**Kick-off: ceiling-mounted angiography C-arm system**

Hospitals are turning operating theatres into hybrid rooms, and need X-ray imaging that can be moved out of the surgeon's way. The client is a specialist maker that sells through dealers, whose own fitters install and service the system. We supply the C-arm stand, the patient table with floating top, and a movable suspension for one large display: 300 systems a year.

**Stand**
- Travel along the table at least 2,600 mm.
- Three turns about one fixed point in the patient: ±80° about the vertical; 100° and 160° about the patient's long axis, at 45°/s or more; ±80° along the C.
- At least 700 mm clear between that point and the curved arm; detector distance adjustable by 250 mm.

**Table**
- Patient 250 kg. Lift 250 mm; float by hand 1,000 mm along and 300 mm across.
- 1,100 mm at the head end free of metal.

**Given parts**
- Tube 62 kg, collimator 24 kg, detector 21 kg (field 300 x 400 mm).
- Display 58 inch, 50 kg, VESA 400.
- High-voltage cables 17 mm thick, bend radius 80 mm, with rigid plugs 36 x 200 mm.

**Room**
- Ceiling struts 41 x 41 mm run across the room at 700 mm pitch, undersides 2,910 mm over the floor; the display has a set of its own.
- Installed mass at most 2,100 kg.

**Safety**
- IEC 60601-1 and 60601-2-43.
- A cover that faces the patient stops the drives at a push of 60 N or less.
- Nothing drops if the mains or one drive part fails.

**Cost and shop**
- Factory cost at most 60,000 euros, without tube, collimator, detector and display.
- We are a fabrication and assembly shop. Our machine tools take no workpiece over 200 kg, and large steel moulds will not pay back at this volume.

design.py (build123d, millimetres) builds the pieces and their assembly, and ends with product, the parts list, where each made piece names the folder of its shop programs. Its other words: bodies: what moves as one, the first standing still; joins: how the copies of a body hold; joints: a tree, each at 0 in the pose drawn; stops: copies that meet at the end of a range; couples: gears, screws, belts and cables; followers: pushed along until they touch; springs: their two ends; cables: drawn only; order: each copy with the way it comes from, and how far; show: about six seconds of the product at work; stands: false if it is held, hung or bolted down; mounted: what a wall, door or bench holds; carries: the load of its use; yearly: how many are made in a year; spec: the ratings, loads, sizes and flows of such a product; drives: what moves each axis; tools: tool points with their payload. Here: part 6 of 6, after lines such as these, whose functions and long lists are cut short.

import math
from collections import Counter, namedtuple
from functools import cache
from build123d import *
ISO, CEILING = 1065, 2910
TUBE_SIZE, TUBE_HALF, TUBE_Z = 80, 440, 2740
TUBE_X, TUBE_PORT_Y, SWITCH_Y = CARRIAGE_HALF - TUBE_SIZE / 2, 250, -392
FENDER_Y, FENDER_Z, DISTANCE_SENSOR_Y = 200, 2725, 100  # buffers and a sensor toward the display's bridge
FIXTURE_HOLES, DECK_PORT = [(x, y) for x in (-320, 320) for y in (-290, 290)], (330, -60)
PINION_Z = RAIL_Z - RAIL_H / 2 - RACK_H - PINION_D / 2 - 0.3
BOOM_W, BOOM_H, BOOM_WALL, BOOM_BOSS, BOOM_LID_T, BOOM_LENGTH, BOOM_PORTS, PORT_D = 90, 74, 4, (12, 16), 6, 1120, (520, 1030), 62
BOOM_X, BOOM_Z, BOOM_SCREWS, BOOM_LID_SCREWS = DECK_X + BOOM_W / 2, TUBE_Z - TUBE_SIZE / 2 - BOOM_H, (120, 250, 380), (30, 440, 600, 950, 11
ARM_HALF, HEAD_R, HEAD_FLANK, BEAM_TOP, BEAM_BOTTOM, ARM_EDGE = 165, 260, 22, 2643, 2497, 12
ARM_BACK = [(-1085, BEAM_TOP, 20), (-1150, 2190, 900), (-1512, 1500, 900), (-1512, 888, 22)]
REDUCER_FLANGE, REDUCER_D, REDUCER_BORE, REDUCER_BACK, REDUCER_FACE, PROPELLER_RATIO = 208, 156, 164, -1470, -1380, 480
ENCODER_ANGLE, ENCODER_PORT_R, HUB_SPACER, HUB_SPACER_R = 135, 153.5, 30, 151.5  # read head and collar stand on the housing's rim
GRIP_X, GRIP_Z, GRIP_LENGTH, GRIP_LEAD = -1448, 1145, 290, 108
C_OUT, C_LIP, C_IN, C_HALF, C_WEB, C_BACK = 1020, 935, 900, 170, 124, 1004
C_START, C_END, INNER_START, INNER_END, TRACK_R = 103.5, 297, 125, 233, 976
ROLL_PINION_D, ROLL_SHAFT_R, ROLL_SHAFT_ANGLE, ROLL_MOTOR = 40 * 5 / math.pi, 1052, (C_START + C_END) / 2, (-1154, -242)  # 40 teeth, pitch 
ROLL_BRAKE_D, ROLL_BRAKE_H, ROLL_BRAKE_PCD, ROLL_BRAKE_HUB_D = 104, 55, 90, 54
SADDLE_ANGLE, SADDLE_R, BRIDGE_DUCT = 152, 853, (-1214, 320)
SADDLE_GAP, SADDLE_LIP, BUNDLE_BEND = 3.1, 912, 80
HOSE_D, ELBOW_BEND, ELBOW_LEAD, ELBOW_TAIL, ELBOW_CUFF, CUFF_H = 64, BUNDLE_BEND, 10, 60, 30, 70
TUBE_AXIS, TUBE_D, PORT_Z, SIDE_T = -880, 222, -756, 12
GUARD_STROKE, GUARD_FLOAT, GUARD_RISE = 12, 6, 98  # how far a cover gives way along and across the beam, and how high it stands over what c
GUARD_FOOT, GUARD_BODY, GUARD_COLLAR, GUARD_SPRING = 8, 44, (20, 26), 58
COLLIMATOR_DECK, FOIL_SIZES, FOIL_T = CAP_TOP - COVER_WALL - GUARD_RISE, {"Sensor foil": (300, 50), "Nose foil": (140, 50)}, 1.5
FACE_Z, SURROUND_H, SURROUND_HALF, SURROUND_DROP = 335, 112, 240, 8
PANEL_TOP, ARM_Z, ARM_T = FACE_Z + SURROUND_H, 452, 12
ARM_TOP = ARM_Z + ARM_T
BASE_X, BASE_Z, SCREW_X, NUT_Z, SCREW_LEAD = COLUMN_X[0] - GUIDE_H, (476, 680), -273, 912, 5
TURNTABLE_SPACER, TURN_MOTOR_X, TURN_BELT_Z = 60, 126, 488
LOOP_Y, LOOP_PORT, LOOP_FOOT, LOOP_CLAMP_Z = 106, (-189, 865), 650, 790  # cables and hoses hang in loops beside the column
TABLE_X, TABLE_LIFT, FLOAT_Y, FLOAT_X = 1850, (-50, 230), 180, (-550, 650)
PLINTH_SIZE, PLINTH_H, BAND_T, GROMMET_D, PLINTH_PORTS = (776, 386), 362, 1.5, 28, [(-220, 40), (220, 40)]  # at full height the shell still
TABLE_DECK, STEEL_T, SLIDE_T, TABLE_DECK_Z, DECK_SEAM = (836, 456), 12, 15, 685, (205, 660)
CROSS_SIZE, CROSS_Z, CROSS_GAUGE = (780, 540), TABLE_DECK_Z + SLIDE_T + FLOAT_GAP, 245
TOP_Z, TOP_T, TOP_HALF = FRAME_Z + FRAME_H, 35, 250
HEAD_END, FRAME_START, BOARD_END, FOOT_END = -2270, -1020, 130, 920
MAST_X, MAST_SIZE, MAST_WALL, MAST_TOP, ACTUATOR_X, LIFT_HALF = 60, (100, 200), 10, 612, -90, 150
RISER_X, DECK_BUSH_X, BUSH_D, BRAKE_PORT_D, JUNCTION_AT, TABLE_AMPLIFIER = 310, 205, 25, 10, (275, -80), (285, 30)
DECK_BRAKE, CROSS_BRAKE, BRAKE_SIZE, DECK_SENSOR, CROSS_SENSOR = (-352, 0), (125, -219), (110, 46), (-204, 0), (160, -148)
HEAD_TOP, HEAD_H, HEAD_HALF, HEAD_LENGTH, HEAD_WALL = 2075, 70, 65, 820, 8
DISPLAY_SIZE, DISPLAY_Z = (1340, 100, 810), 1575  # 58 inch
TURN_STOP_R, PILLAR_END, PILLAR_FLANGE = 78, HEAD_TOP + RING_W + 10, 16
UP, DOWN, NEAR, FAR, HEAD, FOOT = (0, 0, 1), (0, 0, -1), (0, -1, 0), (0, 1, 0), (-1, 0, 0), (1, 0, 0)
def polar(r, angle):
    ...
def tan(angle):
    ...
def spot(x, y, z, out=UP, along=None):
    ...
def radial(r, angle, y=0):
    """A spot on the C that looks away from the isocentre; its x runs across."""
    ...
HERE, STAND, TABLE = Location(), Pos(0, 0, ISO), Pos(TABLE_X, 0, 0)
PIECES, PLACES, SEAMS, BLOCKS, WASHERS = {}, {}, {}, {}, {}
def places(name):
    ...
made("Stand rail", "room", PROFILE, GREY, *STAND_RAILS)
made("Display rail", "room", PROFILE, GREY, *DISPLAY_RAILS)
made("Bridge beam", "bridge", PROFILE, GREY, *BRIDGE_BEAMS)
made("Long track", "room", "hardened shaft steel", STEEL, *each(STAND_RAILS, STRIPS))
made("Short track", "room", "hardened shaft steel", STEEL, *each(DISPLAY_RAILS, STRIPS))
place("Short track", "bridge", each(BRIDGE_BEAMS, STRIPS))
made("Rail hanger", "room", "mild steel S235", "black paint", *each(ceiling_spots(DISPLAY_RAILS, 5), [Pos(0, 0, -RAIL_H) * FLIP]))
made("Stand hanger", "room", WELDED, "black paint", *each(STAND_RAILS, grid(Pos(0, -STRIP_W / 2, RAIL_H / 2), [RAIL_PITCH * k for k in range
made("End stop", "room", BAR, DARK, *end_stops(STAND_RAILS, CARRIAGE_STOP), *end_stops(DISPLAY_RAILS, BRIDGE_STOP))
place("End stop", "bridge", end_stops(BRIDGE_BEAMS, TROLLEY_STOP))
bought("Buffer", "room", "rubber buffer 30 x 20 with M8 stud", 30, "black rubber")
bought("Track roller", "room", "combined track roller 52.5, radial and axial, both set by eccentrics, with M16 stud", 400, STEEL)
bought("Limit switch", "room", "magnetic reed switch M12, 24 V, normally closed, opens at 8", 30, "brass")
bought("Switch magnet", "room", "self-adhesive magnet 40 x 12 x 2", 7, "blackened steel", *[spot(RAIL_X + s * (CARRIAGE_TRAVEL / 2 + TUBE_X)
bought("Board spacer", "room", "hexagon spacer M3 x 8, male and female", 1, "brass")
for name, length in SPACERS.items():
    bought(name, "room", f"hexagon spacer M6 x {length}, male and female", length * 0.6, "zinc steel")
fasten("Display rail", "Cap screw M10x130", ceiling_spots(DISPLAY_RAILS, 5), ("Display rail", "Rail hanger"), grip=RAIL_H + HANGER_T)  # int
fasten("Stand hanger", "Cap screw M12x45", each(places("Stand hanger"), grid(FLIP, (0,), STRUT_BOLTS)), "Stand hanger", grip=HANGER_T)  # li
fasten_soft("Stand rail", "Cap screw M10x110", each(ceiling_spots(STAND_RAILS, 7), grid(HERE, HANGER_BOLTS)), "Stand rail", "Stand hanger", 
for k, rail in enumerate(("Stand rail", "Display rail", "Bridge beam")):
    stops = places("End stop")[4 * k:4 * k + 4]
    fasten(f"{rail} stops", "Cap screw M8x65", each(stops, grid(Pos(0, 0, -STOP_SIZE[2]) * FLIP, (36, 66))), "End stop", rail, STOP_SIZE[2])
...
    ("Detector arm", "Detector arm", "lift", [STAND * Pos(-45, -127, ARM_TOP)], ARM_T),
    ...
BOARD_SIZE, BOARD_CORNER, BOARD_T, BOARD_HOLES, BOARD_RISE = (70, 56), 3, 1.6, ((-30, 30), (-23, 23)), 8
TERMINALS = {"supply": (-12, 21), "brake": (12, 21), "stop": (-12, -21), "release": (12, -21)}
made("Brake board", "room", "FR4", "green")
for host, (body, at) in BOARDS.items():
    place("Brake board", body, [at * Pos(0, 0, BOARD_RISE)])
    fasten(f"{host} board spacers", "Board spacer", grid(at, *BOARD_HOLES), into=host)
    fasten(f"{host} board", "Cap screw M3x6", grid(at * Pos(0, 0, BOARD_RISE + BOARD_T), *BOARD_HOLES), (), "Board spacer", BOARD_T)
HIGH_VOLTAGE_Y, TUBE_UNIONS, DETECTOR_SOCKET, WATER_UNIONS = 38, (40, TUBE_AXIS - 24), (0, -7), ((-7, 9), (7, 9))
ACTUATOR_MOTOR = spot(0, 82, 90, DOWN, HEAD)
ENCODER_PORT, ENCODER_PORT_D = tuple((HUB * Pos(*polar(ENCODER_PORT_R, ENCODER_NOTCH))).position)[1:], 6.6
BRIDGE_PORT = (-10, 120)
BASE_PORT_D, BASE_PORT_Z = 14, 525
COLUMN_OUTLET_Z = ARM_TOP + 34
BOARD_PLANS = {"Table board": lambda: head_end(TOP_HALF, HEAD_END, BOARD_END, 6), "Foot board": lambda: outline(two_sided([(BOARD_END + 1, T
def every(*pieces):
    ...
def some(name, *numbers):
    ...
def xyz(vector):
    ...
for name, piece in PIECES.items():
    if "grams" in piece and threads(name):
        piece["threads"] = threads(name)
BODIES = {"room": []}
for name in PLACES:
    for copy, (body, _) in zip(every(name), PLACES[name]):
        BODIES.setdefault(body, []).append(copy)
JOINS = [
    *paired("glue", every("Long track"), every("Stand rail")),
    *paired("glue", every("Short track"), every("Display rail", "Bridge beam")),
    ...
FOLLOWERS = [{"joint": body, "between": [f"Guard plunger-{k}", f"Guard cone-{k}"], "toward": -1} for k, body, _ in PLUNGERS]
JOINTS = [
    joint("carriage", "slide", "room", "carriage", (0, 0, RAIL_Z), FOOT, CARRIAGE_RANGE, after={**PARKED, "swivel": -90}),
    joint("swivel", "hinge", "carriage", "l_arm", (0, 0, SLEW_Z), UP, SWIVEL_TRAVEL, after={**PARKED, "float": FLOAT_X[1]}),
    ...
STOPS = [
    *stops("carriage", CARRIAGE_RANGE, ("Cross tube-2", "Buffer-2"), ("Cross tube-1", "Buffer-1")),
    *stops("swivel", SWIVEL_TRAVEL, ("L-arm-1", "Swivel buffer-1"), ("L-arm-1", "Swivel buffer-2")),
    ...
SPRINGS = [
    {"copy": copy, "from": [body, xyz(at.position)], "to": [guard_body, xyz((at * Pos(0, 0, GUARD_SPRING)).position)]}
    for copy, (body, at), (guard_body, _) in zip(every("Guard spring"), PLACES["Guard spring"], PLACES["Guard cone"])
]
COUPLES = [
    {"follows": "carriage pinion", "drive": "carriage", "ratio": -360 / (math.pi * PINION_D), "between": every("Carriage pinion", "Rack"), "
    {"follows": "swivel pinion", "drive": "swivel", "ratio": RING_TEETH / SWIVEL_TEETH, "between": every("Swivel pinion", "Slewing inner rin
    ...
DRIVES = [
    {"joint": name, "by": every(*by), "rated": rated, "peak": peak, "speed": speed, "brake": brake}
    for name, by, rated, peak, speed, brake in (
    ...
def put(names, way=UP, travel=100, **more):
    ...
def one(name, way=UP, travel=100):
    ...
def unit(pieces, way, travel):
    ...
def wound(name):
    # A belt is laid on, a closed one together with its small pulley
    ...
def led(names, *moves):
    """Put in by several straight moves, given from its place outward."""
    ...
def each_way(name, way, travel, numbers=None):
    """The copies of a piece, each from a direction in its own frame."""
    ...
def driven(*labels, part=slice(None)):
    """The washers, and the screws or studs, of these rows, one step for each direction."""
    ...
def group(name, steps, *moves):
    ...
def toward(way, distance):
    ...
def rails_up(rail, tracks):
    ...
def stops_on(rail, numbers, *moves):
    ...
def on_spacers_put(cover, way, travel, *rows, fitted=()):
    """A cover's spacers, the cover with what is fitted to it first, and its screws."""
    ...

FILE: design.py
def fittings_on(host):
    numbers = [k + 1 for k, at in enumerate(places("Hose fitting")) if at in FITTINGS[host][1]]
    return [*each_way("Hose fitting", UP, 30, numbers), *driven(f"{host} fittings")]


def earth_on(host):
    lug, at = LUGS[host]
    return [put(lug, Plane(at).z_dir, 20), *driven(f"{host} earth")]


def bushes_in(host):
    return [put(bush, Plane(at).z_dir, 10) for bush, at in BUSHES[host]]


def clamps_on(label, way):
    return [put(CABLE_CLAMPS[label], way, 20), *driven(f"{label} cable clamp")]


def switches_on(cover, way):
    """A guard's switches, springs and cones, and the seats that hold these down."""
    parts = GUARDS[cover]
    return [
        *[put([switch, plunger], way, 12) for switch, plunger in zip(SEAMS[f"{cover} switches"].copies, parts.plungers)], put(SEAMS[f"{cover} spacers"].copies, way, GUARD_RISE),
        put(parts.springs, way, GUARD_SPRING + 2), put(parts.cones, way, 10), put(parts.seats, way, 30), *driven(f"{cover} seats"),
    ]


def foils_on(cover):
    return [put(foil, Plane(at).z_dir, 10) for foil, at in FOILS.get(cover, ())]


def guard_on(cover, way, travel):
    return [*group(cover.lower(), [one(cover), *foils_on(cover)], toward(way, travel)), *driven(cover)]


def amplifiers_on(host):
    numbers = [k + 1 for k, at in enumerate(places("Amplifier")) if at in AMPLIFIERS[host][1]]
    return [*each_way("Amplifier", UP, 45, numbers), *driven(f"{host} amplifiers"), *earth_on(host)]


def board_on(host, number):
    return [*driven(f"{host} board spacers"), *each_way("Brake board", UP, 20, [number]), *driven(f"{host} board")]


# For service, the swivel's gearmotor is unscrewed from above, and lifts out with its pinion between two ceiling struts
CARRIAGE_STEPS = [
    one("Carriage deck"), *each_way("Cross tube", FOOT, 50), one("Roller plate", UP, 120), *each_way("Tube plug", UP, 25), *bushes_in("Cross tube-1"), *bushes_in("Cross tube-2"),
    *driven("Carriage rollers", "Carriage limits", "Carriage fenders", "Distance sensor"),
    one("Hose boom", DOWN, 60), *driven("Hose boom"), *group("boom lid", [one("Boom lid"), *fittings_on("Boom lid")], toward(DOWN, 20)), *driven("Boom lid"),
    *amplifiers_on("Carriage deck"), *board_on("Carriage deck", 1),
    unit(("Carriage gearmotor", "Carriage motor shaft"), NEAR, 70), *driven("Carriage gearmotor"), one("Carriage pinion", FAR, 42), *driven("Carriage pinion"),
    *group("swivel drive", [unit(("Swivel gearmotor", "Swivel motor shaft"), UP, 100), one("Swivel pinion", DOWN, 70), *driven("Swivel pinion")], toward(UP, 100)), *driven("Swivel gearmotor"),
    one("Swivel stop", DOWN, 20), *driven("Swivel stops", "Swivel buffers"),
    unit(("Slewing outer ring", "Slewing inner ring"), DOWN, 70), *driven("Slewing outer ring"), one("Carriage skirt", DOWN, 100), *driven("Carriage skirts"),
    *bushes_in("Carriage skirt-1"), *bushes_in("Carriage skirt-2"),
]
ARM_STEPS = [
    one("L-arm"), {"put": every("Hub bed", "Slewing bed"), "in_place": "poured"}, one("Hub housing", FOOT, 60), *driven("Hub spacers"), unit(("Reducer case", "Reducer output", "Reducer input"), FOOT, 110), *driven("Reducer case"), one("Hub shim", FOOT, 20),
    unit(("Hub outer ring", "Hub inner ring"), FOOT, 45), *driven("Hub outer ring"), one("Encoder head", FOOT, 30), *driven("Encoder head"), one("Hub collar", FOOT, 70), *driven("Hub collar"),
    unit(("Propeller motor", "Propeller rotor"), HEAD, 100), *driven("Propeller motor"), *amplifiers_on("L-arm"), *each_way("Arm grip", UP, 30), *driven("Arm grips"),
]


def bearing_in(number, way):
    return put(some("Bearing outer ring", number) + some("Bearing inner ring", number), way, 20)


def elbows_on(host, *numbers):
    halves = [put([f"{name}-{k}" for name in ELBOW_HALVES], Plane(places("Hose elbow")[k - 1]).z_dir, 20) for k in numbers]
    return [*halves, *driven(*(f"{host} {name}" for name in ELBOW_HALVES))]


def backing_in(number, *moves):
    return group(f"hose backing {number}", [put(f"Hose backing-{number}"), *bushes_in(f"Hose backing-{number}")], *moves)


def guide_on(rail, way):
    """Rails are screwed down, and their blocks slid on from the end."""
    return [*each_way(rail, UP, 25), *driven(rail), *[put(block, way, GUIDES[rail][1] + 100) for block in BLOCKS[rail]]]


def half_cover_on(name, way):
    return [*on_spacers_put(name, way, 200, fitted=foils_on(name)), *driven(f"{name} rim")]


def band_on(name):
    return [*each_way(name, NEAR, 300), *driven(name)]


INWARD = Plane(ROLL_AXLE).x_dir
SLEEVE_STEPS = [
    one("Sleeve frame"), one("Hub flange", HEAD, 20), *driven("Hub flange"), one("Encoder ring", HEAD, 60), put(some("Dowel", 1, 2), NEAR, 20), put(some("Dowel", 3, 4), FAR, 20),
    *[step for k, way in ((1, FAR), (2, NEAR)) for step in group(f"roll stop {k}", [
        put(f"Roll stop-{k}"), put(some("Float buffer", 2 * k + 1, 2 * k + 2), way, 20), *driven("Roll stop float buffers", part=slice(4 * k - 4, 4 * k)),
    ], toward(INWARD, 130))], *driven("Roll stops"),
    *group("far cheek", [one("Far cheek"), bearing_in(2, NEAR), put(some("Track wiper", 3, 4), NEAR, 20), *driven("Far cheek rollers", "Far cheek wipers")], toward(FAR, 50)), *driven("Far cheek"), one("Belt idler", INWARD, 130), *driven("Far cheek idlers"),
    put("Shaft sleeve-2", NEAR, 360), one("Roll pinion", INWARD, 150), *group("roll shaft", [one("Roll shaft"), put(some("Shaft key", 1, 4), INWARD, 10)], toward(NEAR, 440)),
    *driven("Roll pinion"), put("Shaft sleeve-1", NEAR, 200), put("Shaft key-3", INWARD, 10), unit(("Roll brake", "Roll brake hub"), FAR, 60), *driven("Roll brake"),
    one("Hose bridge", HEAD, 30), *driven("Hose bridge"),
]
C_STEPS = [
    one("C profile"), *[put(some("Outer insert", k) + some("Inner insert", k) + some("Floor strip", k), way, 40) for k, way in ((1, NEAR), (2, FAR))],
    *each_way("Tooth plate", UP, 10), wound("Belt rack"), *each_way("Belt clamp", UP, 10), *driven("Belt clamps", "Belt clamp ends"),
    *group("lift base", [
        one("Lift base"), unit(("Lift motor", "Lift screw", "Lift nut"), FOOT, 60), *driven("Lift motor"), *board_on("Lift base", 2),
        *group("column", [one("Lift column"), *guide_on("Lift rail", UP), *driven("Lift stop")], toward(FOOT, 60)), *driven("Lift rail carrier", "Lift nut"),
        *[step for k, word, way, inner in ((1, "Near", NEAR, FAR), (2, "Far", FAR, NEAR))
          for step in group(f"lift plate {k}", [put(f"Lift plate-{k}"), *clamps_on(f"{word} lift plate", inner)], toward(way, 20))],
        *driven("Lift base"), *amplifiers_on("Lift plate"),
    ], toward(DOWN, 200)), put(SHIMS["Lift plate"], Vector(SHIM_WAYS["Lift plate"]).normalized(), 45), *driven("Lift plate"),
    one("C inner profile", FOOT, 100), one("C upper profile", -Plane(radial(1, INNER_START + 12)).z_dir, 60),
    *[put(copy, way, 60) for copy, way in zip(every("Trim weight"), (NEAR, FAR) * 2)], *driven("Trim weights"),
]
NEAR_CHEEK_STEPS = [
    one("Near cheek"), bearing_in(1, FAR), put(some("Track wiper", 1, 2), FAR, 20), *driven("Near cheek rollers", "Near cheek wipers"), *earth_on("Near cheek"),
    unit(("Roll gearmotor", "Roll motor shaft"), FAR, 90), *driven("Roll gearmotor"),
]
SOURCE_STEPS = [
    one("X-ray tube"), one("Port plate", UP, 20), *driven("X-ray tube"), put("Cradle plate-1", NEAR, 20),
    *group("cradle plate", [put("Cradle plate-2"), *earth_on("Cradle plate")], toward(FAR, 20)), *driven("Port plate"),
]
DETECTOR_STEPS = [
    one("Detector spindle", DOWN, 30), *group("detector plate", [one("Detector plate"), *switches_on("Detector surround", DOWN)], toward(DOWN, 30)), *driven("Detector plate"),
    *group("detector", [one("Flat detector"), one("Scatter grid", DOWN, 20), *driven("Scatter grid")], toward(DOWN, 120)),
    *driven("Flat detector", part=slice(0, 4, 2)), *driven("Flat detector", part=slice(1, 4, 2)), *guard_on("Detector surround", DOWN, 120),
]
STAND_ORDER = [
    *rails_up("Stand rail", "Long track"), one("Rack", DOWN, 30), *driven("Rack"), one("Switch magnet", DOWN, 20),
    *group("carriage", CARRIAGE_STEPS, toward(HEAD, 3000)), *stops_on("Stand rail", range(1, 5)),
    *group("L-arm", ARM_STEPS, toward(DOWN, 100)), *driven("Slewing inner ring"),
    *group("sleeve", SLEEVE_STEPS, toward(FOOT, 100)), *driven("Hub inner ring", "Reducer output"),
    *group("C", C_STEPS, toward(NEAR, 500)), *group("near cheek", NEAR_CHEEK_STEPS, toward(NEAR, 320)), *driven("Near cheek", "Near cheek idlers"), wound("Belt loop"),
    put("Shaft key-2", INWARD, 10), unit(("Roll pulley", "Roll motor pulley"), NEAR, 50), *driven("Roll pulley", "Roll motor pulley"), wound("Roll belt"),
    *on_spacers_put("Belt cover", NEAR, 60), one("Motor cover", FAR, 280), *driven("Motor cover"), *bushes_in("Motor cover-1"),
    *group("source", SOURCE_STEPS, toward(UP, 300)), *[put(SHIMS["Cradle plate"][k:k + 4], SHIM_WAYS["Cradle plate"], 60) for k in (0, 4)], *driven("Cradle plate"),
    one("Collimator", UP, 20), *driven("Collimator"), *switches_on("Collimator cap", UP), *guard_on("Collimator cap", UP, 280),
    one("Detector arm", DOWN, 30), *driven("Detector arm"), put(some("Small outer ring", 1) + some("Small inner ring", 1), UP, 20), *driven("Turn bearing"),
    *DETECTOR_STEPS, one("Turn pulley", UP, 20), *driven("Turn pulley"),
    unit(("Turn gearmotor", "Turn motor shaft"), UP, 40), *driven("Turn gearmotor"), one("Turn motor pulley", UP, 80), *driven("Turn motor pulley"), wound("Turn belt"),
    *clamps_on("Detector arm", UP),
    *on_spacers_put("Turntable cover", UP, 70), one("Crown cap", -Plane(CROWN).z_dir, 20), *driven("Crown cap"), led("Column hood-1", toward(UP, 70), toward(FOOT, 150)), *driven("Column hood"),
    *[step for cover in COVER_SCREWS for word, way in (("Near", NEAR), ("Far", FAR)) for step in half_cover_on(f"{word} {cover} cover", way)],
    *on_spacers_put("Nose cap", Plane(NOSE).z_dir, 30), *each_way("Hose saddle", FOOT, 50), *driven(*(f"{name} saddle" for name in INNER_ARCS)), one("Saddle end", FAR, 20), *driven("Saddle end"),
    one("Saddle mouth", NEAR, 20), *elbows_on("Hose saddle", 4), *elbows_on("Hose bridge", 2, 3),
    *on_spacers_put("Back cover", DUCT.z_dir, 200, "Back cover foot", fitted=[*backing_in(1, toward(FAR, 20), toward(DUCT.z_dir, -250)), *elbows_on("Back cover", 1)]),
    *on_spacers_put("Top cover", UP, 50), *driven("Top cover boss"), *on_spacers_put("Swivel cap", DOWN, 40, fitted=[*backing_in(2, toward(UP, 50)), *fittings_on("Swivel cap")]),
]
LIFT_STEPS = [one("Lift head"), one("Lift side", DOWN, 20), one("Lift back", DOWN, 620), *driven("Lift back")]
CROSS_STEPS = [
    one("Cross plate"), *guide_on("Cross rail", FAR), put(some("Stop block", 1, 2), DOWN, 30), unit(("Cross strip", "Cross tape"), DOWN, 10), *driven("Cross plate stop blocks", "Cross strip"),
    put(["Float buffer-2", "Float brake-2", *BLOCKS["Float rail"]], UP, 30), *driven("Cross plate float buffers", "Cross plate brake", "Cross plate sensor", "Float rail carrier"), *bushes_in("Cross plate-1"), *earth_on("Cross plate"),
]
DECK_STEPS = [
    one("Table deck"), put(["Float buffer-1", "Float brake-1"], UP, 30), *driven("Table deck float buffers", "Table deck brake", "Table deck sensor"), *bushes_in("Table deck-1"), *earth_on("Table deck"),
    *group("cross plate", CROSS_STEPS, toward(UP, 40)), *driven("Cross rail carrier"),
]
FRAME_STEPS = [one("Top frame"), *each_way("Float rail", UP, 25), *driven("Float rail"), unit(("Brake strip", "Float tape"), DOWN, 10), *driven("Brake strip"), *earth_on("Top frame")]
TABLE_ORDER = [
    one("Table base", UP, 20), *group("mast", [one("Mast"), one("Mast foot", FOOT, 110)], toward(UP, 20)), *driven("Mast foot"),
    *amplifiers_on("Table base"), one("Junction box", UP, 20), *driven("Junction box"), *clamps_on("Table base", UP),
    *guide_on("Mast rail", UP), *group("lift frame", LIFT_STEPS, toward(HEAD, 300)), put(SEAMS["Mast rail carrier"].copies, HEAD, 250),
    unit(("Table actuator", "Actuator rod"), HEAD, 300), *driven("Table actuator", "Actuator rod"), *band_on("Plinth"), one("Plinth strap", UP, PLINTH_H), *driven("Plinth straps"), *each_way("Grommet", UP, 10),
    one("Pedestal shell", UP, 620), *[led(copy, (TABLE_X - 240 - at.position.X, 0, 0), (0, -math.copysign(100, at.position.Y), 0), toward(UP, 300)) for copy, at in zip(every("Shell spacer"), SHELL_SPOTS)], *driven("Pedestal shell"), one("Bellows", UP, 340), *driven("Bellows"), *each_way("Lock nut", UP, 14),
    *group("table deck", DECK_STEPS, toward(UP, 30)), *driven("Table deck"), *band_on("Deck skirt"), *band_on("Cross skirt"), *each_way("Square plug", UP, 10),
    *group("top frame", FRAME_STEPS, toward(FOOT, 1450)), put(some("Stop block", 3, 4), DOWN, 30), *driven("Top frame stop blocks", "Earth stud"),
    *each_way("Rail spacer", UP, 20), *each_way("Side rail", NEAR, 20), *driven("Side rails"), unit(BOARD_PLANS, UP, 30), *driven(*BOARD_PLANS), one("Mattress", UP, 30),
    *[put(some("Control module", k) + some("Stop button", k), FOOT, 1000) for k in (1, 2, 3)], put("Rail clamp-1", HEAD, 800), unit(("Swivel clamp", "Swivel socket"), HEAD, 100), one("Cord hook", FOOT, 260),
    one("Screen post", UP, 60), unit(("Touch screen", "Touch glass"), Plane(SOCKETS[0] * POST_END).z_dir, 40), one("Skirt bar", DOWN, 60), *driven("Skirt bar"), *each_way("Post plug", UP, 15), *driven("Rail clamps", "Touch screen"),
    one("Skirt panel", NEAR, 20), *driven("Skirt panels"), one("Skirt flap", NEAR, 20), *driven("Skirt flap"), unit(("Foot switch", "Foot switch hoop"), NEAR, 300),
]
TROLLEY_STEPS = [one("Trolley"), *driven("Trolley rollers"), put("Friction brake-3", UP, 30), *driven("Trolley brakes")]
BRIDGE_STEPS = [
    put("Bridge truck-1"), *driven("Bridge rollers", part=slice(2)), one("Bridge beam", DOWN, 20), put("Bridge truck-2", UP, 20), *driven("Bridge rollers", part=slice(2, 4)), *driven("Bridge trucks"), put(some("Friction brake", 1, 2), UP, 30), *driven("Bridge truck brakes"),
    *each_way("Short track", NEAR, 40, range(5, 9)), *group("trolley", TROLLEY_STEPS, toward(FAR, 1400)), *each_way("Bridge end", FAR, 20), *driven("Bridge ends"), *stops_on("Bridge beam", range(9, 13)),
]
DISPLAY_ORDER = [
    *rails_up("Display rail", "Short track"), *group("bridge", BRIDGE_STEPS, toward(FOOT, 3000)), *stops_on("Display rail", range(5, 9), toward(DOWN, 40), toward(FAR, 200), toward(DOWN, 100)),
    unit(("Outer column", "Inner column"), DOWN, 20), *driven("Outer column", "Column stops"),
    put(some("Small outer ring", 2) + some("Small inner ring", 2), DOWN, 20), *driven("Inner column"),
    *group("head beam", [
        one("Head beam"), put("Stop block-5", UP, 20), *driven("Head beam stop blocks"), *fittings_on("Head beam"), *bushes_in("Head beam-1"), *driven("Head beam front"),
        put(CABLE_CLAMPS["Head beam"] + [LUGS["Head beam"][0]], DOWN, 80), put(SEAMS["Head beam cable clamp"].copies + SEAMS["Head beam earth"].copies, DOWN, 80),
    ], toward(DOWN, 30)), put(SEAMS["Head bearing"].copies, DOWN, 90),
    *group("hoop", [one("Display hoop"), put(every("Hoop grip"), along="Display hoop-1"), *[put(f"Hoop core-{k}", Plane(DISPLAY).x_dir * s, 130) for k, s in ((1, 1), (2, -1))]], toward(DOWN, 80)), put(SEAMS["Display hoop"].copies, DOWN, 100), *each_way("Hoop stay", DOWN, 30),
    *each_way("Display hanger", FAR, 20), *driven("Display hanger"), unit(("Display", "Display glass"), Plane(DISPLAY).y_dir * -1, 150), *driven("Display"),
    *driven("Hoop stays"),
]
ORDER = [unit(("Rail hanger", "Stand hanger"), DOWN, 100), *driven("Stand hanger"), *STAND_ORDER, *TABLE_ORDER, *DISPLAY_ORDER, one("Ceiling box", DOWN), *fittings_on("Ceiling box")]

SHOW = [
    {"move": {"bridge": 900, "table lift": 100, "display turn": -18, "detector turn": 90}, "seconds": 1},
    {"move": {"propeller": 80, "display lift": -120}, "seconds": 1.4},
    {"move": {"propeller": 30, "roll": 25, "detector lift": -60}, "seconds": 1},
    {"move": {"propeller": 0, "roll": -25, "float": 200}, "seconds": 1.2},
    {"move": {"roll": 0, "detector lift": -160}, "seconds": 0.6},
    {"move": {"swivel": 60, "carriage": -400, "detector turn": 0}, "seconds": 1},
]

# ======================================================================== product: cables
def run(body, corners, radius, offset=(0, 0, 0)):
    """Points along straights and bends through corners, for a cable that lies beside that line by offset. Two bends that lack room share their straight."""
    corners, offset = [Vector(c) for c in corners], Vector(offset)
    ways = [b - a for a, b in zip(corners, corners[1:])]
    turns = [0] + [into.get_angle(out) for into, out in zip(ways, ways[1:])] + [0]
    legs = [radius * tan(turn / 2) for turn in turns]
    shares = [min(1, 0.98 * way.length / max(legs[k] + legs[k + 1], 0.01)) for k, way in enumerate(ways)]
    points = [(corners[0] + offset, ways[0])]
    for k, (into, out) in enumerate(zip(ways, ways[1:]), 1):
        if turns[k] < 0.1:
            continue
        leg = legs[k] * min(shares[k - 1:k + 1])
        points.append((corners[k] - into.normalized() * leg + offset, into))
        offset = offset.rotate(Axis((0, 0, 0), into.cross(out)), turns[k])
        points.append((corners[k] + out.normalized() * leg + offset, out))
    points.append((corners[-1] + offset, ways[-1]))
    return [[body, xyz(at), xyz(way.normalized())] for at, way in points]


def at(frame, x=0, y=0, z=0):
    return (frame * Pos(x, y, z)).position


def wire(d, through, finish="black rubber"):
    return {"d": d, "finish": finish, "through": through}


def lead(d, body, start, *rest):
    """A cable from one socket, through corners, to another; each socket looks along its z."""
    *corners, end = rest
    return wire(d, run(body, [at(start), at(start, z=3.6 * d), *corners, at(end, z=3.6 * d), at(end)], 3.5 * d))


def strand(name, body, corners, turn=1):
    """Points of one strand of the bundle, whose middle runs through corners; a turn of -1 lays the bundle the other way up."""
    first, second = (Vector(b) - Vector(a) for a, b in zip(corners, corners[1:3]))
    across = first.cross(second).normalized()
    _, _, u, v = STRANDS[name]
    return run(body, corners, BUNDLE_BEND, (across * u + across.cross(first.normalized()) * v) * turn)


def laid(name, through):
    return wire(STRANDS[name][0], through, STRANDS[name][1])


def bundle(body, corners, names):
    return [laid(name, strand(name, body, corners)) for name in names]


def branch(name, body, corners, keep, onward, radius):
    """A strand that leaves the bundle after so many of its points, and goes on alone."""
    shared = strand(name, body, corners)[:keep]
    place_, way = (Vector(v) for v in shared[-1][1:])
    return laid(name, shared + run(body, [place_, place_ + way * onward[0], *onward[1:]], radius)[1:])


def backward(points):
    return [[body, place_, xyz(-Vector(way))] for body, place_, way in points[::-1]]


def mouth(body, frame, leaving=True):
    return [body, xyz(frame.position), xyz(Plane(frame).z_dir * (1 if leaving else -1))]


def loop(d, finish, start, *rest):
    """A cable that hangs free between two bodies, through points (body, place, direction)."""
    *points, end = rest
    return wire(d, [mouth(*start), *[[body, xyz(p), xyz(Vector(way).normalized())] for body, p, way in points], mouth(*end, False)], finish)


def amplifier(number, socket, row="power"):
    return places("Amplifier")[number - 1] * Pos(34 * socket, SOCKET_ROWS[row], 38)


def terminal(number, name):
    return places("Brake board")[number - 1] * Pos(*TERMINALS[name], BOARD_T)


def motor_socket(frame, square, z0, length, place_=0.66):
    return frame * spot(square / 2 + 10, 0, z0 - place_ * length, FOOT)


def iso(x, y, z):
    return Vector(x, y, z + ISO)


def in_c(angle, y=0, r=955):
    x, z = polar(r, angle)
    return iso(x, y, z)

def through_elbow(number):
    """From an elbow's cuff to the corner of its bend."""
    return [at(ELBOWS[number], ELBOW_BEND + ELBOW_CUFF, 0, ELBOW_LEAD + ELBOW_BEND), at(ELBOWS[number], z=ELBOW_LEAD + ELBOW_BEND)]


HIGH_VOLTAGE, OIL, WATER, EARTH, HOSE, CORD = "#8a4a2a plastic", "#35507a plastic", "#6fa8c8 plastic", "#8fb020 plastic", "#85878c plastic", "#e4e4e0 plastic"
# The strands of the stand's hoses: diameter, finish, and the place in the bundle, across its first bend and toward that bend's centre
STRANDS = {
    "anode": (17, HIGH_VOLTAGE, 9, 0), "cathode": (17, HIGH_VOLTAGE, -9, 0), "oil in": (12, OIL, -13, -15), "oil out": (12, OIL, 0, -12), "stator": (8, "black rubber", 11, -13),
    "collimator": (6, "black rubber", 18, -9), "C supply": (12, "black rubber", 0, 12), "detector": (8, "black rubber", -11, 13), "water in": (6, WATER, -18, 9), "water out": (6, WATER, 10, 12),
    "arm supply": (8, "black rubber", 18, 10), "carriage supply": (8, "black rubber", -24, -2), "roll motor": (6, "black rubber", -21, -3), "roll brake": (5, "black rubber", 21, 0),
}
TO_C = list(STRANDS)[:10]
TO_ARM, DISPLAY_STRANDS = TO_C + ["arm supply"], ((10, "black rubber", -8, -6), (8, "black rubber", 8, -6), (8, "black rubber", 4, 12), (3, EARTH, 0, -20))
ELBOWS = places("Hose elbow")
CUFFS = [e * spot(ELBOW_BEND + ELBOW_CUFF, 0, ELBOW_LEAD + ELBOW_BEND, FOOT) for e in ELBOWS]
NEAR_PORT, FAR_PORT, CAP_FITTING, HEAD_FITTING, STAND_BOX, DISPLAY_BOX = (f * Pos(0, 0, 40) for host in ("Boom lid", "Swivel cap", "Head beam", "Ceiling box") for f in FITTINGS[host][1])
BOOM_AXIS, BEAM_AXIS = BOOM_Z + 42, 2562
BOOM_WAY = [at(FAR_PORT, 3), (BOOM_X, BOOM_PORTS[1] + 3, BOOM_AXIS), (BOOM_X, BOOM_PORTS[0] - 3, BOOM_AXIS), at(NEAR_PORT, -3)]
ARM_WAY = [*through_elbow(0), (DUCT_PORT[0], 0, DUCT_PORT[1]), (-1385, 0, 1590), (-1068, 0, 2150), (-1010, 0, BEAM_AXIS), (-300, 0, BEAM_AXIS), (*CAP_PORT, BEAM_AXIS), at(CAP_FITTING)]
BRIDGE_WAY, ARM_SUPPLY = [*through_elbow(1), *through_elbow(2)[::-1]], strand("arm supply", "l_arm", ARM_WAY)[-5:]
SWIVEL_SERVO = SWIVEL_DRIVE * spot(0, 0, -SWIVEL_MOTOR.gearhead - SWIVEL_MOTOR.square / 2, HEAD, FAR)
ACTUATOR_SERVO = TABLE * Pos(ACTUATOR_X, 0) * ACTUATOR_MOTOR
JUNCTION = [places("Junction box")[0] * Pos(x, 0, 52) for x in (-28, 0, 28)]
FOOT_SWITCH, LOOP_Z, UNDER_DECK = places("Foot switch")[0], (TABLE_DECK_TOP + CROSS_Z) / 2, TABLE_DECK_Z - 22
CARRIAGE_SERVO = (CARRIAGE_DRIVE, CARRIAGE_MOTOR.square, -CARRIAGE_MOTOR.gearhead, CARRIAGE_MOTOR.length)
ROLL_BRAKE_SOCKET = places("Roll brake")[0] * spot(-ROLL_BRAKE_D / 2 - 8, 0, 40, HEAD)
ROLL_MOTOR_SOCKET = ROLL_DRIVE * spot(ROLL_MOTOR_SIZE.square / 2 + 10, 0, -ROLL_MOTOR_SIZE.gearhead - 0.8 * ROLL_MOTOR_SIZE.length, FOOT, DOWN)
COLLIMATOR_SOCKET, SURROUND_SOCKET = STAND * spot(123, 0, COLLIMATOR_DECK - 20, FOOT, FAR), STAND * spot(0, 183, PANEL_TOP - 24, FAR, FOOT)


def duct(z, y=0, rise=70):
    """A place in the duct behind the L-arm's leg."""
    return at(on_back(1 if z > ARM_BACK[2][1] else 2, z), 0, 0, rise) + Vector(0, y, 0)


def into_c(name, y, turn_out, onward, radius):
    """A strand from the saddle's cuff along the saddle to y, out into the C toward turn_out (its radius and height in the saddle's frame), and on."""
    elbow = strand(name, "c_arm", [*through_elbow(3), at(SADDLE, -SADDLE_R, -C_HALF)], -1)[:3]
    start = Vector(elbow[-1][1])
    return elbow + run("c_arm", [start, (start.X, y, start.Z), at(SADDLE, -turn_out[0], y, turn_out[1]), *onward], radius)[1:]


def down_the_c(y, r=955):
    return [in_c(a, y, r) for a in range(168, 229, 12)]


def out_of_bridge(name, x, *onward):
    """A strand that lies under the bundle in the far elbow, and drops through the bridge's port."""
    elbow = run("sleeve", BRIDGE_WAY[:3], BUNDLE_BEND, (BRIDGE_PORT[0] + x, -22, 0))[:3]
    return laid(name, elbow + run("sleeve", [elbow[-1][1], *[at(places("Hose bridge")[0], BRIDGE_PORT[0] + x, BRIDGE_PORT[1], z) for z in (-22, -120)], *onward], 20)[1:])


def to_clamp(s, inner):
    return [iso(LOOP_XS[inner], s * LOOP_Y, z) for z in (900 - 14 * inner, LOOP_CLAMP_Z - 40)]


def lift_loop(s, inner, outlet, *onward):
    """From a clamp round a loop beside the column that takes up the lift, down the column, and out at its foot: outlet is (y, z) in that port."""
    x, y, foot = LOOP_XS[inner], s * LOOP_Y, LOOP_FOOT + 11 * inner
    back, (across, rise) = LOOP_PORT[0] + (5.5, -5.5)[inner], outlet
    fixed = [["c_arm", xyz(iso(x, y, foot + (back - x) / 2)), list(DOWN)], ["c_arm", xyz(iso((x + back) / 2, y, foot)), list(FOOT)]]
    column = [iso(back, y, foot + (back - x) / 2), iso(back, y, LOOP_PORT[1] + 5), iso(back, 30 * s, LOOP_PORT[1] + 5), iso(back, across, 640), iso(back, across, COLUMN_OUTLET_Z + rise), iso(-112, across, COLUMN_OUTLET_Z + rise)]
    return fixed + run("lift", column + list(onward), 25)


def into_detector(x, y):
    return [["detector", xyz(iso(x, y, PANEL_TOP + 4)), list(DOWN)]]

def guard_leads(cover, socket, switch_ways, foil_ways):
    """Leads go from switch to switch and from foil to foil; the last of each ends in the keyed socket of what the cover guards."""
    fixed, moving = PLACES["Guard seat"][every("Guard seat").index(GUARDS[cover].seats[0])][0], PLACES[cover][0][0]
    return [
        *[wire(3, run(fixed, way, 10)) for way in switch_ways[:-1]], wire(3, run(fixed, [*switch_ways[-1], at(socket, 4, 0, 16), at(socket, 4)], 10)),
        *[wire(3, run(moving, way, 10)) for way in foil_ways[:-1]], wire(3, run(moving, foil_ways[-1], 10) + run(fixed, [at(socket, -4, 0, 12), at(socket, -4)], 0)),
    ]


def level(z, *ways):
    return [[iso(x, y, z) for x, y in way] for way in ways]


def on_foil(cover, number, x, rise=3):
    return at(FOILS[cover][number - 1][1], x, 0, rise)


def pod_leads(cover, s):
    """From the nose's foil to those of the flank, and on to a socket in the collimator's back."""
    ways = [
        [on_foil(cover, 3, 55), iso(385, s * 145, -800), on_foil(cover, 2, 165, 12), on_foil(cover, 2, 140)], [on_foil(cover, 2, -140), iso(0, s * (C_HALF - 3), -815), on_foil(cover, 1, 140)],
        [on_foil(cover, 1, -20), iso(-200, s * 150, -790), iso(-190, s * 60, -765), iso(-170, s * 60, -710), iso(-115, s * 60, -710)],
    ]
    return [wire(3, run("c_arm", way, 10)) for way in ways]


def lug(host, reach=16):
    """A place in line with an earth lug's barrel."""
    return at(LUGS[host][1], reach, 0, 2.5)


def earth_lead(host):
    """From an amplifier's earth pin to the lug beside it."""
    body, (frame, *_), _ = AMPLIFIERS[host]
    s = EARTH_SIDES[host]
    return wire(3, run(body, [at(frame, 42 * s, 16, 38), at(frame, 42 * s, 16, 50), at(frame, 80 * s, 18, 50), lug(host, 28), lug(host)], 10), EARTH)


def on_table(*corners):
    return [at(TABLE, *corner) for corner in corners]


def riser(y, *onward):
    """From the junction box through the loop that takes up the table's lift, to the underside of the deck."""
    x, start = RISER_X, JUNCTION[1] * Pos(0, y / 2)
    fixed = run("room", [at(start), at(start, z=280), at(start, 64, 0, 280), at(start, 64, 0, 220)], 30)
    hanging = (JUNCTION_AT[0] + 64, JUNCTION_AT[1] + y)
    return fixed + run("table lift", on_table((*hanging, 230), (*hanging, 170), (x, y, 170), (x, y, 500)), 30) + run("table lift", [at(TABLE, x, y, 560), *onward], 18)


def cross_loop(shift, *onward):
    """Up through the deck, and round a flat loop that takes up the cross float."""
    x, back = DECK_BUSH_X + shift, CROSS_BRAKE[0] + 12 - shift
    fixed = riser(shift, *on_table((RISER_X, shift, UNDER_DECK - 10), (x, shift, UNDER_DECK - 10), (x, 0, LOOP_Z), (x, 60, LOOP_Z)))
    return fixed + run("table cross", [*on_table((x, 90, LOOP_Z), (x, 130 + shift, LOOP_Z), (back, 130 + shift, LOOP_Z), (back, 40, LOOP_Z))], 30) + run("table cross", [at(TABLE, back, 0, LOOP_Z), *onward], 14)


def table_cord(start, sag, grommet, socket, d=6, finish=CORD):
    """The cord of a table-side control, or the top's earth lead: it hangs in a loop at the foot end, and enters the plinth."""
    port = places("Grommet")[grommet] * Pos(8 * (socket - 1), 0)
    s = math.copysign(1, port.position.Y)
    low = Vector(start.position.X + sag[0], s * 470, sag[1])
    points = [mouth("table top", start), ["room", xyz(low + Vector(170, 0, 190)), list(DOWN)], ["room", xyz(low), list(HEAD)]]
    return wire(d, points + run("room", [at(port, z=70), at(port, z=-30), at(port, z=-30) + Vector(0, 0, 90), at(JUNCTION[socket], z=58), at(JUNCTION[socket])], 21), finish)


# Supply, from the cabinets, which are left out; it ends at the ceiling boxes and at the floor duct under the table
#   325 V 16 A link:  by the carriage's supply to amplifiers 1, 2 (swivel 0.8 A, carriage 1.6 A), by the arm's to 3, 4 (propeller 6 A, roll 3 A), and to 7 (table lift 1.6 A);
#                     each supply cable also carries 24 V, the stop loops and the field bus
#   48 V 10 A:        amplifiers 5, 6 (detector lift 3.5 A; turn 24 V 1.2 A)
#   24 V 10 A:        brake boards 1 and 2, roll brake, encoders, sensors, limit switches, collimator, detector, controls, float brakes
#   24 V 5 A:         display column, through the cabinet's two stop contactors;  24 V battery: the release clutches of carriage and swivel
#   125 kV 1 A:       two high-voltage cables to the tube, beside its stator lead and oil hoses;  230 V 2 A: the display, beside its video cable
#   Detector:         one cable with 24 V, the fibre for its images and the surround's loop, and two water hoses;  collimator: one cable, with the loop of cap and pod
#   Earth:            a core of each supply cable, to a lug on bare metal on carriage deck, L-arm, near cheek, lift plate, cradle plate, head beam and table base;
#                     leads from there to table deck, cross plate and top frame, which has the equipotential stud
# Each rail has its breaker in the cabinet; each amplifier and each brake board has a fuse of its own.
# Each motor's cable carries power, brake and encoder to its amplifier, but the brakes of 2 and 5 have leads of their own from the brake boards: 1 swivel, 2 carriage, 3 propeller, 4 roll, 5 detector lift, 6 detector turn, 7 table lift.
# That of 7 carries both its brakes, each on an output of its own.
# Signal sockets: 2 takes the limit switches and the distance sensor, 3 the grips' buttons, 4 the hub's ring encoder and the roll brake with its encoder.
# The float sensors reach amplifier 7 by the junction box; all go on by the field bus. The grips' buttons open the clutches, also without mains.
# A limit switch bars only the way toward it, so that the axis can be driven back.
# The three stop buttons lie in one loop, which passes through the cabinet: opened, it lets the brakes fall and makes the amplifiers brake their motors;
# 100 ms later, when the brakes hold, it gives them safe torque off and drops the contactors.
# The foils in surround, cap and pod slow the stand to 20 mm/s at 60 from what they feel. At 15 they open a second loop, as each of the guards' switches does:
# this stops the stand within 2 mm, and then allows only the way back. So does an amplifier whose current leaves what the weights account for.
# On brake boards 1 and 2 the coil's current passes the stop loop's contact, and a transistor that the amplifier switches and reads back: either one sets the brake.
# A suppressor of 22 V in the coil's freewheel path sets it within 20 ms: even if the mains fail, the detector falls under 4 before its brake bites.
CABLES = [
    # Hoses; the two from the ceiling hang low behind the display, with the slack for the whole travel
    loop(HOSE_D, HOSE, ("room", STAND_BOX), ("room", (820, 1930, 1950), (-0.15, -0.2, -1)), ("carriage", (620, 1500, 1520), (-0.5, -1, 0)), ("carriage", (440, 1090, 1950), (-0.1, -0.2, 1)), ("carriage", FAR_PORT)),
    loop(HOSE_D, HOSE, ("carriage", NEAR_PORT), ("l_arm", (268, 308, 2150), (-0.65, -1, 0)), ("l_arm", CAP_FITTING)),
    loop(HOSE_D, HOSE, ("l_arm", CUFFS[0]), ("l_arm", (-1548, -230, 790), DOWN), ("sleeve", (-1390, 20, 470), (0.64, 1, 0)), ("sleeve", (-1230, 270, 790), UP), ("sleeve", CUFFS[1])),
    loop(HOSE_D, HOSE, ("sleeve", CUFFS[2]), ("sleeve", (-1262, -310, 740), DOWN), ("sleeve", (-1040, -315, 510), FOOT), ("c_arm", (-830, -300, 760), (-0.05, 0, 1)), ("c_arm", CUFFS[3])),
    loop(HOSE_D, HOSE, ("room", DISPLAY_BOX), ("room", (1430, 2010, 2090), (-0.7, 0, -1)), ("display", (930, 1660, 1330), (0, -1, 0)), ("display", (1320, 1130, 2100), (0.15, -0.25, 1)), ("display", (1170, 900, 2460), (-1, -0.9, 0)), ("display", HEAD_FITTING)),
    # Ceiling boxes: from the building's duct to the terminals, and on into the hose
    *[wire(14, run("room", [at(box, z=OUTLET_H + 80), at(box, z=OUTLET_H)], 0)) for box in places("Ceiling box")],
    *[wire(d, run("room", [at(box, u, v, OUTLET_SOCKETS), at(box, u, v, -40)], 0), finish)
      for box, row in zip(places("Ceiling box"), ([STRANDS[name] for name in (*TO_ARM, "carriage supply")], DISPLAY_STRANDS)) for d, finish, u, v in row],
    # Carriage
    *bundle("carriage", BOOM_WAY, TO_ARM),
    branch("carriage supply", "carriage", BOOM_WAY, 4, [BOOM_PORTS[0] + BUNDLE_BEND - 3 - DECK_PORT[1], (*DECK_PORT, BOOM_AXIS + 2), (*DECK_PORT, 2800), (0, -120, 2800), at(amplifier(1, 0), z=46), at(amplifier(1, 0))], 26),
    lead(5, "carriage", amplifier(1, -1), amplifier(2, 1)),
    lead(6, "carriage", amplifier(2, -1), (-160, 60, 2776), (-160, 172, PINION_Z), motor_socket(*CARRIAGE_SERVO)),
    lead(6, "carriage", amplifier(1, 1), (-200, -194, 2830), (-120, 100, 2846), (12, 110, 2846), motor_socket(SWIVEL_SERVO, SWIVEL_MOTOR.square, -SWIVEL_MOTOR.square / 2, SWIVEL_MOTOR.length)),
    lead(4, "carriage", amplifier(2, 0), (-200, -90, 2768), (200, -110, 2750), terminal(1, "supply")),
    *[lead(4, "carriage", amplifier(2, 1, "signal") * Pos(x, 0), (-200, y, 2790), (200, y - 60, 2750), terminal(1, name)) for name, x, y in (("stop", -5, -110), ("release", 5, -140))],
    lead(4, "carriage", terminal(1, "brake"), (230, -90, 2760), (-130, -80, 2760), (-130, 151, PINION_Z), motor_socket(*CARRIAGE_SERVO, 0.8)),
    *[wire(4, run("carriage", [at(switch, z=-20), (s * TUBE_X, SWITCH_Y, TUBE_Z), (s * TUBE_X, -TUBE_PORT_Y, TUBE_Z), (s * 330, -TUBE_PORT_Y, TUBE_Z), (-250, -TUBE_PORT_Y, 2800), at(amplifier(2, 0, "signal"), 4 * s, 0, 46), at(amplifier(2, 0, "signal"), 4 * s)], 14))
      for s, switch in zip((-1, 1), places("Limit switch"))],
    wire(4, run("carriage", [at(places("Distance sensor")[0], z=-20), (TUBE_X, DISTANCE_SENSOR_Y, FENDER_Z), (TUBE_X, TUBE_PORT_Y, TUBE_Z), (300, TUBE_PORT_Y, TUBE_Z), (200, 130, 2735), (-90, 110, 2735), at(amplifier(2, -1, "signal"), z=50), at(amplifier(2, -1, "signal"))], 14)),
    *[earth_lead(host) for host in AMPLIFIERS],
    # L-arm
    *bundle("l_arm", ARM_WAY, TO_C),
    laid("arm supply", backward(ARM_SUPPLY) + run("l_arm", [Vector(ARM_SUPPLY[0][1]) + Vector(-500, 0, 0), (-1000, -44, BEAM_AXIS - 24), (-1050, -44, 2340), (-1200, -40, 2290), duct(2100, -40), at(amplifier(3, -1), z=32), at(amplifier(3, -1))], 28)),
    lead(5, "l_arm", amplifier(3, 0), amplifier(4, 0)),
    lead(6, "l_arm", amplifier(3, 1), duct(1600, -60, 80), (-1590, -40, 1330), (-1579, 0, 1220), motor_socket(HUB, 76, REDUCER_BACK - 10, 150)),
    branch("roll motor", "l_arm", ARM_WAY, 3, [200, duct(1600, 60, 60), at(amplifier(4, 1), z=22), at(amplifier(4, 1))], 21),
    wire(3, run("l_arm", [at(HUB, *polar(146, ENCODER_ANGLE + 3), HUB_FACE + 14), (HUB_FACE + 14, *ENCODER_PORT), (-1478, *ENCODER_PORT), (-1484, 0, ISO - 54), (-1540, 0, ISO - 54), (-1560, 90, ISO - 20), (-1570, 100, 1400),
                          duct(1600, 100, 60), at(amplifier(4, -1, "signal"), z=40), at(amplifier(4, -1, "signal"))], 11)),
    *[wire(3, run("l_arm", [(GRIP_X, s * ARM_HALF, GRIP_Z + GRIP_LEAD), (GRIP_X, s * 120, GRIP_Z + GRIP_LEAD), (-1460, s * 40, 1470), duct(1545, s * 40, 24), duct(1700, s * 6 - 60, 60),
                            at(amplifier(3, 1, "signal"), 4 * s, 0, 22), at(amplifier(3, 1, "signal"), 4 * s)], 11)) for s in (-1, 1)],
    branch("roll brake", "l_arm", ARM_WAY, 3, [215, duct(1600, 75, 50), at(amplifier(4, 1, "signal"), z=22), at(amplifier(4, 1, "signal"))], 20),
    # Sleeve
    *bundle("sleeve", BRIDGE_WAY, TO_C),
    out_of_bridge("roll motor", 4, iso(-1200, 180, 80), iso(-1200, 180, ROLL_MOTOR[1] - 9), at(ROLL_DRIVE, MOTOR_PORT, 0, -300), at(ROLL_MOTOR_SOCKET, 8, 0, MOTOR_PORT - ROLL_MOTOR_SIZE.square / 2 - 10), at(ROLL_MOTOR_SOCKET)),
    out_of_bridge("roll brake", -4, iso(-1206, 192, 80), iso(-1206, 238, -130), at(ROLL_BRAKE_SOCKET, z=50), at(ROLL_BRAKE_SOCKET)),
    wire(3, run("sleeve", [lug("Near cheek"), *[at(ROLL_DRIVE, *p) for p in ((51, 22, -2.5), (46, 22, -206), (46, 10, -206))]], 10), EARTH),
    # C
    *[laid(name, into_c(name, y, (985, -56), [*down_the_c(y, 988), iso(-500, y, TUBE_AXIS + 44), iso(-280, y, TUBE_AXIS + 44)], BUNDLE_BEND)) for name, y in (("cathode", -HIGH_VOLTAGE_Y), ("anode", HIGH_VOLTAGE_Y))],
    *[laid(name, into_c(name, y, (955, -24), [*down_the_c(y), iso(-370, end, TUBE_UNIONS[1]), iso(-295, end, TUBE_UNIONS[1])], 42))
      for name, y, end in (("oil in", -96, -TUBE_UNIONS[0]), ("oil out", 96, TUBE_UNIONS[0]), ("stator", 0, 0))],
    laid("C supply", into_c("C supply", 0, (955, 16), [in_c(142), in_c(130), iso(-440, 0, 830), at(amplifier(5, -1), z=44), at(amplifier(5, -1))], 42)),
    lead(5, "c_arm", amplifier(5, 0), amplifier(6, 0)),
    lead(4, "c_arm", amplifier(6, -1), iso(-350, 20, 700), terminal(2, "supply")),
    *[lead(4, "c_arm", amplifier(5, -1, "signal") * Pos(x, 0), iso(-356, y, 715), terminal(2, name)) for name, x, y in (("stop", -5, -12), ("release", 5, 6))],
    wire(6, run("c_arm", [at(amplifier(5, 1)), at(amplifier(5, 1), z=26), iso(-300, -48, 800), iso(-340, -48, 700), iso(-340, -48, 580), iso(-338, -3, BASE_PORT_Z), iso(SCREW_X - 21, -3, BASE_PORT_Z)], 20)),
    lead(4, "c_arm", terminal(2, "brake"), iso(-340, 3, 590), iso(-330, 3, BASE_PORT_Z), STAND * spot(SCREW_X - 21, 3, BASE_PORT_Z, HEAD)),
    laid("collimator", into_c("collimator", -72, (982, -20), [in_c(a, -72, 982) for a in range(160, 245, 12)] + [iso(-270, -92, -830), iso(-178, -70, -780), iso(-178, -40, -690), iso(-115, -40, -690)], 22)),
    wire(3, run("c_arm", [at(amplifier(6, -1, "signal")), at(amplifier(6, -1, "signal"), z=16), iso(-440, 66, 830), *[in_c(a, 72, 982) for a in range(132, 245, 12)], iso(-260, 100, -830), lug("Cradle plate", 40), lug("Cradle plate")], 11), EARTH),
    # Detector: its cable and one water hose on the near side of the column, the turn motor's cable and the other hose on the far side
    laid("detector", into_c("detector", -30, (975, 16), [*[in_c(a, -30, 975) for a in (142, 130, 118)], iso(-330, -60, 900), *to_clamp(-1, 0)], 26)
         + lift_loop(-1, 0, (-4, -3), *[at(places("Cable clamp")[1], x, *CLAMP_EYE) for x in (-45, 45)], iso(0, -70, 519), iso(*DETECTOR_SOCKET, 519), iso(*DETECTOR_SOCKET, 480)) + into_detector(*DETECTOR_SOCKET)),
    *[laid(name, into_c(name, 50 * s, (985, 16), [*[in_c(a, 50 * s, 985) for a in (142, 130, 118)], iso(-330, 50 * s, 886), *to_clamp(s, 1)], 26)
           + lift_loop(s, 1, (4 * s, 5), iso(-70, union[1] + 8 * s, 519), iso(*union, 519), iso(*union, 480)) + into_detector(*union)) for name, s, union in zip(("water in", "water out"), (-1, 1), WATER_UNIONS)],
    wire(4, run("c_arm", [at(amplifier(6, 1)), at(amplifier(6, 1), z=18), iso(-330, 60, 900), *to_clamp(1, 0)], 26)
         + lift_loop(1, 0, (4, -4), iso(-60, 100, 480), iso(TURN_MOTOR_X, 130, ARM_TOP + 11), iso(TURN_MOTOR_X, 100, ARM_TOP + 11))),
    *guard_leads(
        "Collimator cap", COLLIMATOR_SOCKET,
        level(COLLIMATOR_DECK + 4, *[[(71 * s, 61 * t), (55 * s, 77 * t), (-55 * s, 77 * t), (-71 * s, 61 * t)] for s, t in ((1, -1), (1, 1))], [(-89, -43), (-99, -33), (-99, 33), (-89, 43)], [(93, 52), (139, 52)]),
        [[on_foil("Collimator cap", 2, -140), iso(158, -95, -660), iso(158, 95, -660), on_foil("Collimator cap", 1, 130)], [on_foil("Collimator cap", 1, 145), iso(150, 50, -630)]],
    ),
    *guard_leads(
        "Detector surround", SURROUND_SOCKET,
        level(PANEL_TOP - 14, *[[(159 * s, 192), (168 * s, 183), (223 * s, 183), (223 * s, -183), (168 * s, -183), (159 * s, -192)] for s in (-1, 1)], [(141, -192), (132, -183), (-132, -183), (-141, -192)], [(-141, 192), (-132, 183), (-60, 183), (-30, 203)]),
        [*[[on_foil("Detector surround", a, -140), on_foil("Detector surround", a, -185), on_foil("Detector surround", b, 185), on_foil("Detector surround", b, 140)] for a, b in ((2, 3), (3, 4), (4, 1))],
         [on_foil("Detector surround", 1, 40), iso(-4, 222, PANEL_TOP - 24), iso(-4, 203, PANEL_TOP - 24)]],
    ),
    *[cable for cover, s in (("Near pod cover", -1), ("Far pod cover", 1)) for cable in pod_leads(cover, s)],
    # Table
    lead(8, "room", TABLE * Pos(-250, 20, 0), at(TABLE, -250, 100, 48), *[at(places("Cable clamp")[0], x, *CLAMP_EYE) for x in (60, -390)], at(TABLE, TABLE_AMPLIFIER[0] - 34, 120, 87), amplifier(7, -1)),
    lead(6, "room", amplifier(7, 1), at(TABLE, TABLE_AMPLIFIER[0] + 34, 120, 130), at(TABLE, 200, 172, 130), at(TABLE, -220, 172, 130), at(TABLE, -220, 82, 196), motor_socket(ACTUATOR_SERVO, 56, 0, 160)),
    lead(5, "room", amplifier(7, 0), JUNCTION[2]),
    wire(5, riser(-14, *on_table((RISER_X, -14, UNDER_DECK), (RISER_X, -172, UNDER_DECK), (DECK_BRAKE[0], -172, UNDER_DECK), (*DECK_BRAKE, UNDER_DECK), (*DECK_BRAKE, TABLE_DECK_TOP)))),
    wire(4, riser(-20, *on_table((RISER_X, -20, UNDER_DECK - 6), (RISER_X - 8, -166, UNDER_DECK - 6), (DECK_SENSOR[0], -166, UNDER_DECK - 6), (*DECK_SENSOR, UNDER_DECK - 6), (*DECK_SENSOR, TABLE_DECK_TOP - 20)))),
    wire(3, riser(14, *on_table((RISER_X, 14, UNDER_DECK)), lug("Table deck", 34), lug("Table deck")), EARTH),
    wire(5, cross_loop(6, *on_table((CROSS_BRAKE[0], -120, LOOP_Z - 4), (*CROSS_BRAKE, LOOP_Z - 4), (*CROSS_BRAKE, CROSS_TOP)))),
    wire(4, cross_loop(-5, *on_table((CROSS_SENSOR[0], -90, LOOP_Z - 8), (*CROSS_SENSOR, LOOP_Z - 8), (*CROSS_SENSOR, CROSS_TOP - 20)))),
    wire(3, cross_loop(0, lug("Cross plate", 34), lug("Cross plate")), EARTH),
    table_cord(LUGS["Top frame"][1] * spot(16, 0, 2.5, FOOT), (360, 150), 2, 0, 4, EARTH),
    lead(5, "table top", SOCKETS[0] * POST_END * spot(60, -18, 10, DOWN), *[at(MODULES[2], x, 50, -110) for x in (-400, -110)], MODULES[2] * spot(-110, 50, -45, DOWN)),
    table_cord(MODULES[0] * spot(-110, 50, -45, DOWN), (260, 200), 1, 0),
    table_cord(MODULES[1] * spot(-110, 50, -45, DOWN), (150, 20), 1, 1),
    table_cord(MODULES[2] * spot(110, 50, -45, DOWN), (380, 140), 2, 2),
    wire(6, [mouth("foot switch", FOOT_SWITCH * spot(105, 58, 28, FOOT))] + run("room", [at(FOOT_SWITCH, 130, 58, 25), at(FOOT_SWITCH, 200, 58, 10), at(FOOT_SWITCH, 260, -160, 6), at(places("Grommet")[0], z=100), at(places("Grommet")[0], z=-24), at(TABLE, 205, -168, 36), at(TABLE, 233, -125, 100), at(JUNCTION[0], z=28), at(JUNCTION[0])], 21), CORD),
    # Display
    *[wire(d, run("display", [at(HEAD_FITTING, x, -6), at(DISPLAY, 220 + x, -6, DISPLAY_Z + DISPLAY_SIZE[2] / 2)], 35)) for d, x in ((10, -8), (8, 8))],
    wire(3, run("display", [at(HEAD_FITTING, 0, -20), at(DISPLAY, 220, -20, HEAD_TOP - 30), lug("Head beam", 34), lug("Head beam")], 10), EARTH),
    wire(8, [*run("display", [at(HEAD_FITTING, 4, 12), *[at(places("Cable clamp")[2], x, CLAMP_EYE[0] - y, CLAMP_EYE[1]) for x, y in ((104, 12), (35, 0), (-35, 0))], at(DISPLAY, 45, 0, HEAD_TOP - 30), at(DISPLAY, 0, 0, HEAD_TOP - 30), at(DISPLAY, 0, 0, HEAD_TOP + 14)], 25),
             ["display lift", xyz(at(DISPLAY, 0, 0, PILLAR_END + PILLAR_FLANGE)), list(UP)]]),
]

product = {
    "name": "Ceiling-mounted angiography C-arm system",
    "yearly": 300,
    "pieces": PIECES,
    "bodies": BODIES,
    "joins": JOINS,
    "joints": JOINTS,
    "stops": STOPS,
    "couples": COUPLES,
    "followers": FOLLOWERS,
    "springs": SPRINGS,
    "drives": DRIVES,
    "tools": [{"on": "Flat detector-1", "at": [0, 0, ISO + FACE_Z], "payload_kg": 0}, {"on": "Table board-1", "at": [TABLE_X + FRAME_START, 0, TOP_Z + TOP_T], "payload_kg": 250}],
    "cables": CABLES,
    "order": ORDER,
    "show": SHOW,
    "carries": [{"on": ["Table board-1"], "newtons": 2500}],
    "stands": False,
    # The building holds these: its struts take the rails' screws, and its floor anchors, which are left out, the table's base
    "mounted": every("Rail hanger", "Stand hanger", "Ceiling box", "Table base") + [copy for label in ("Stand hanger", "Display rail") for copy in SEAMS[label].copies],
    "spec": {"grams": 1750000},
}
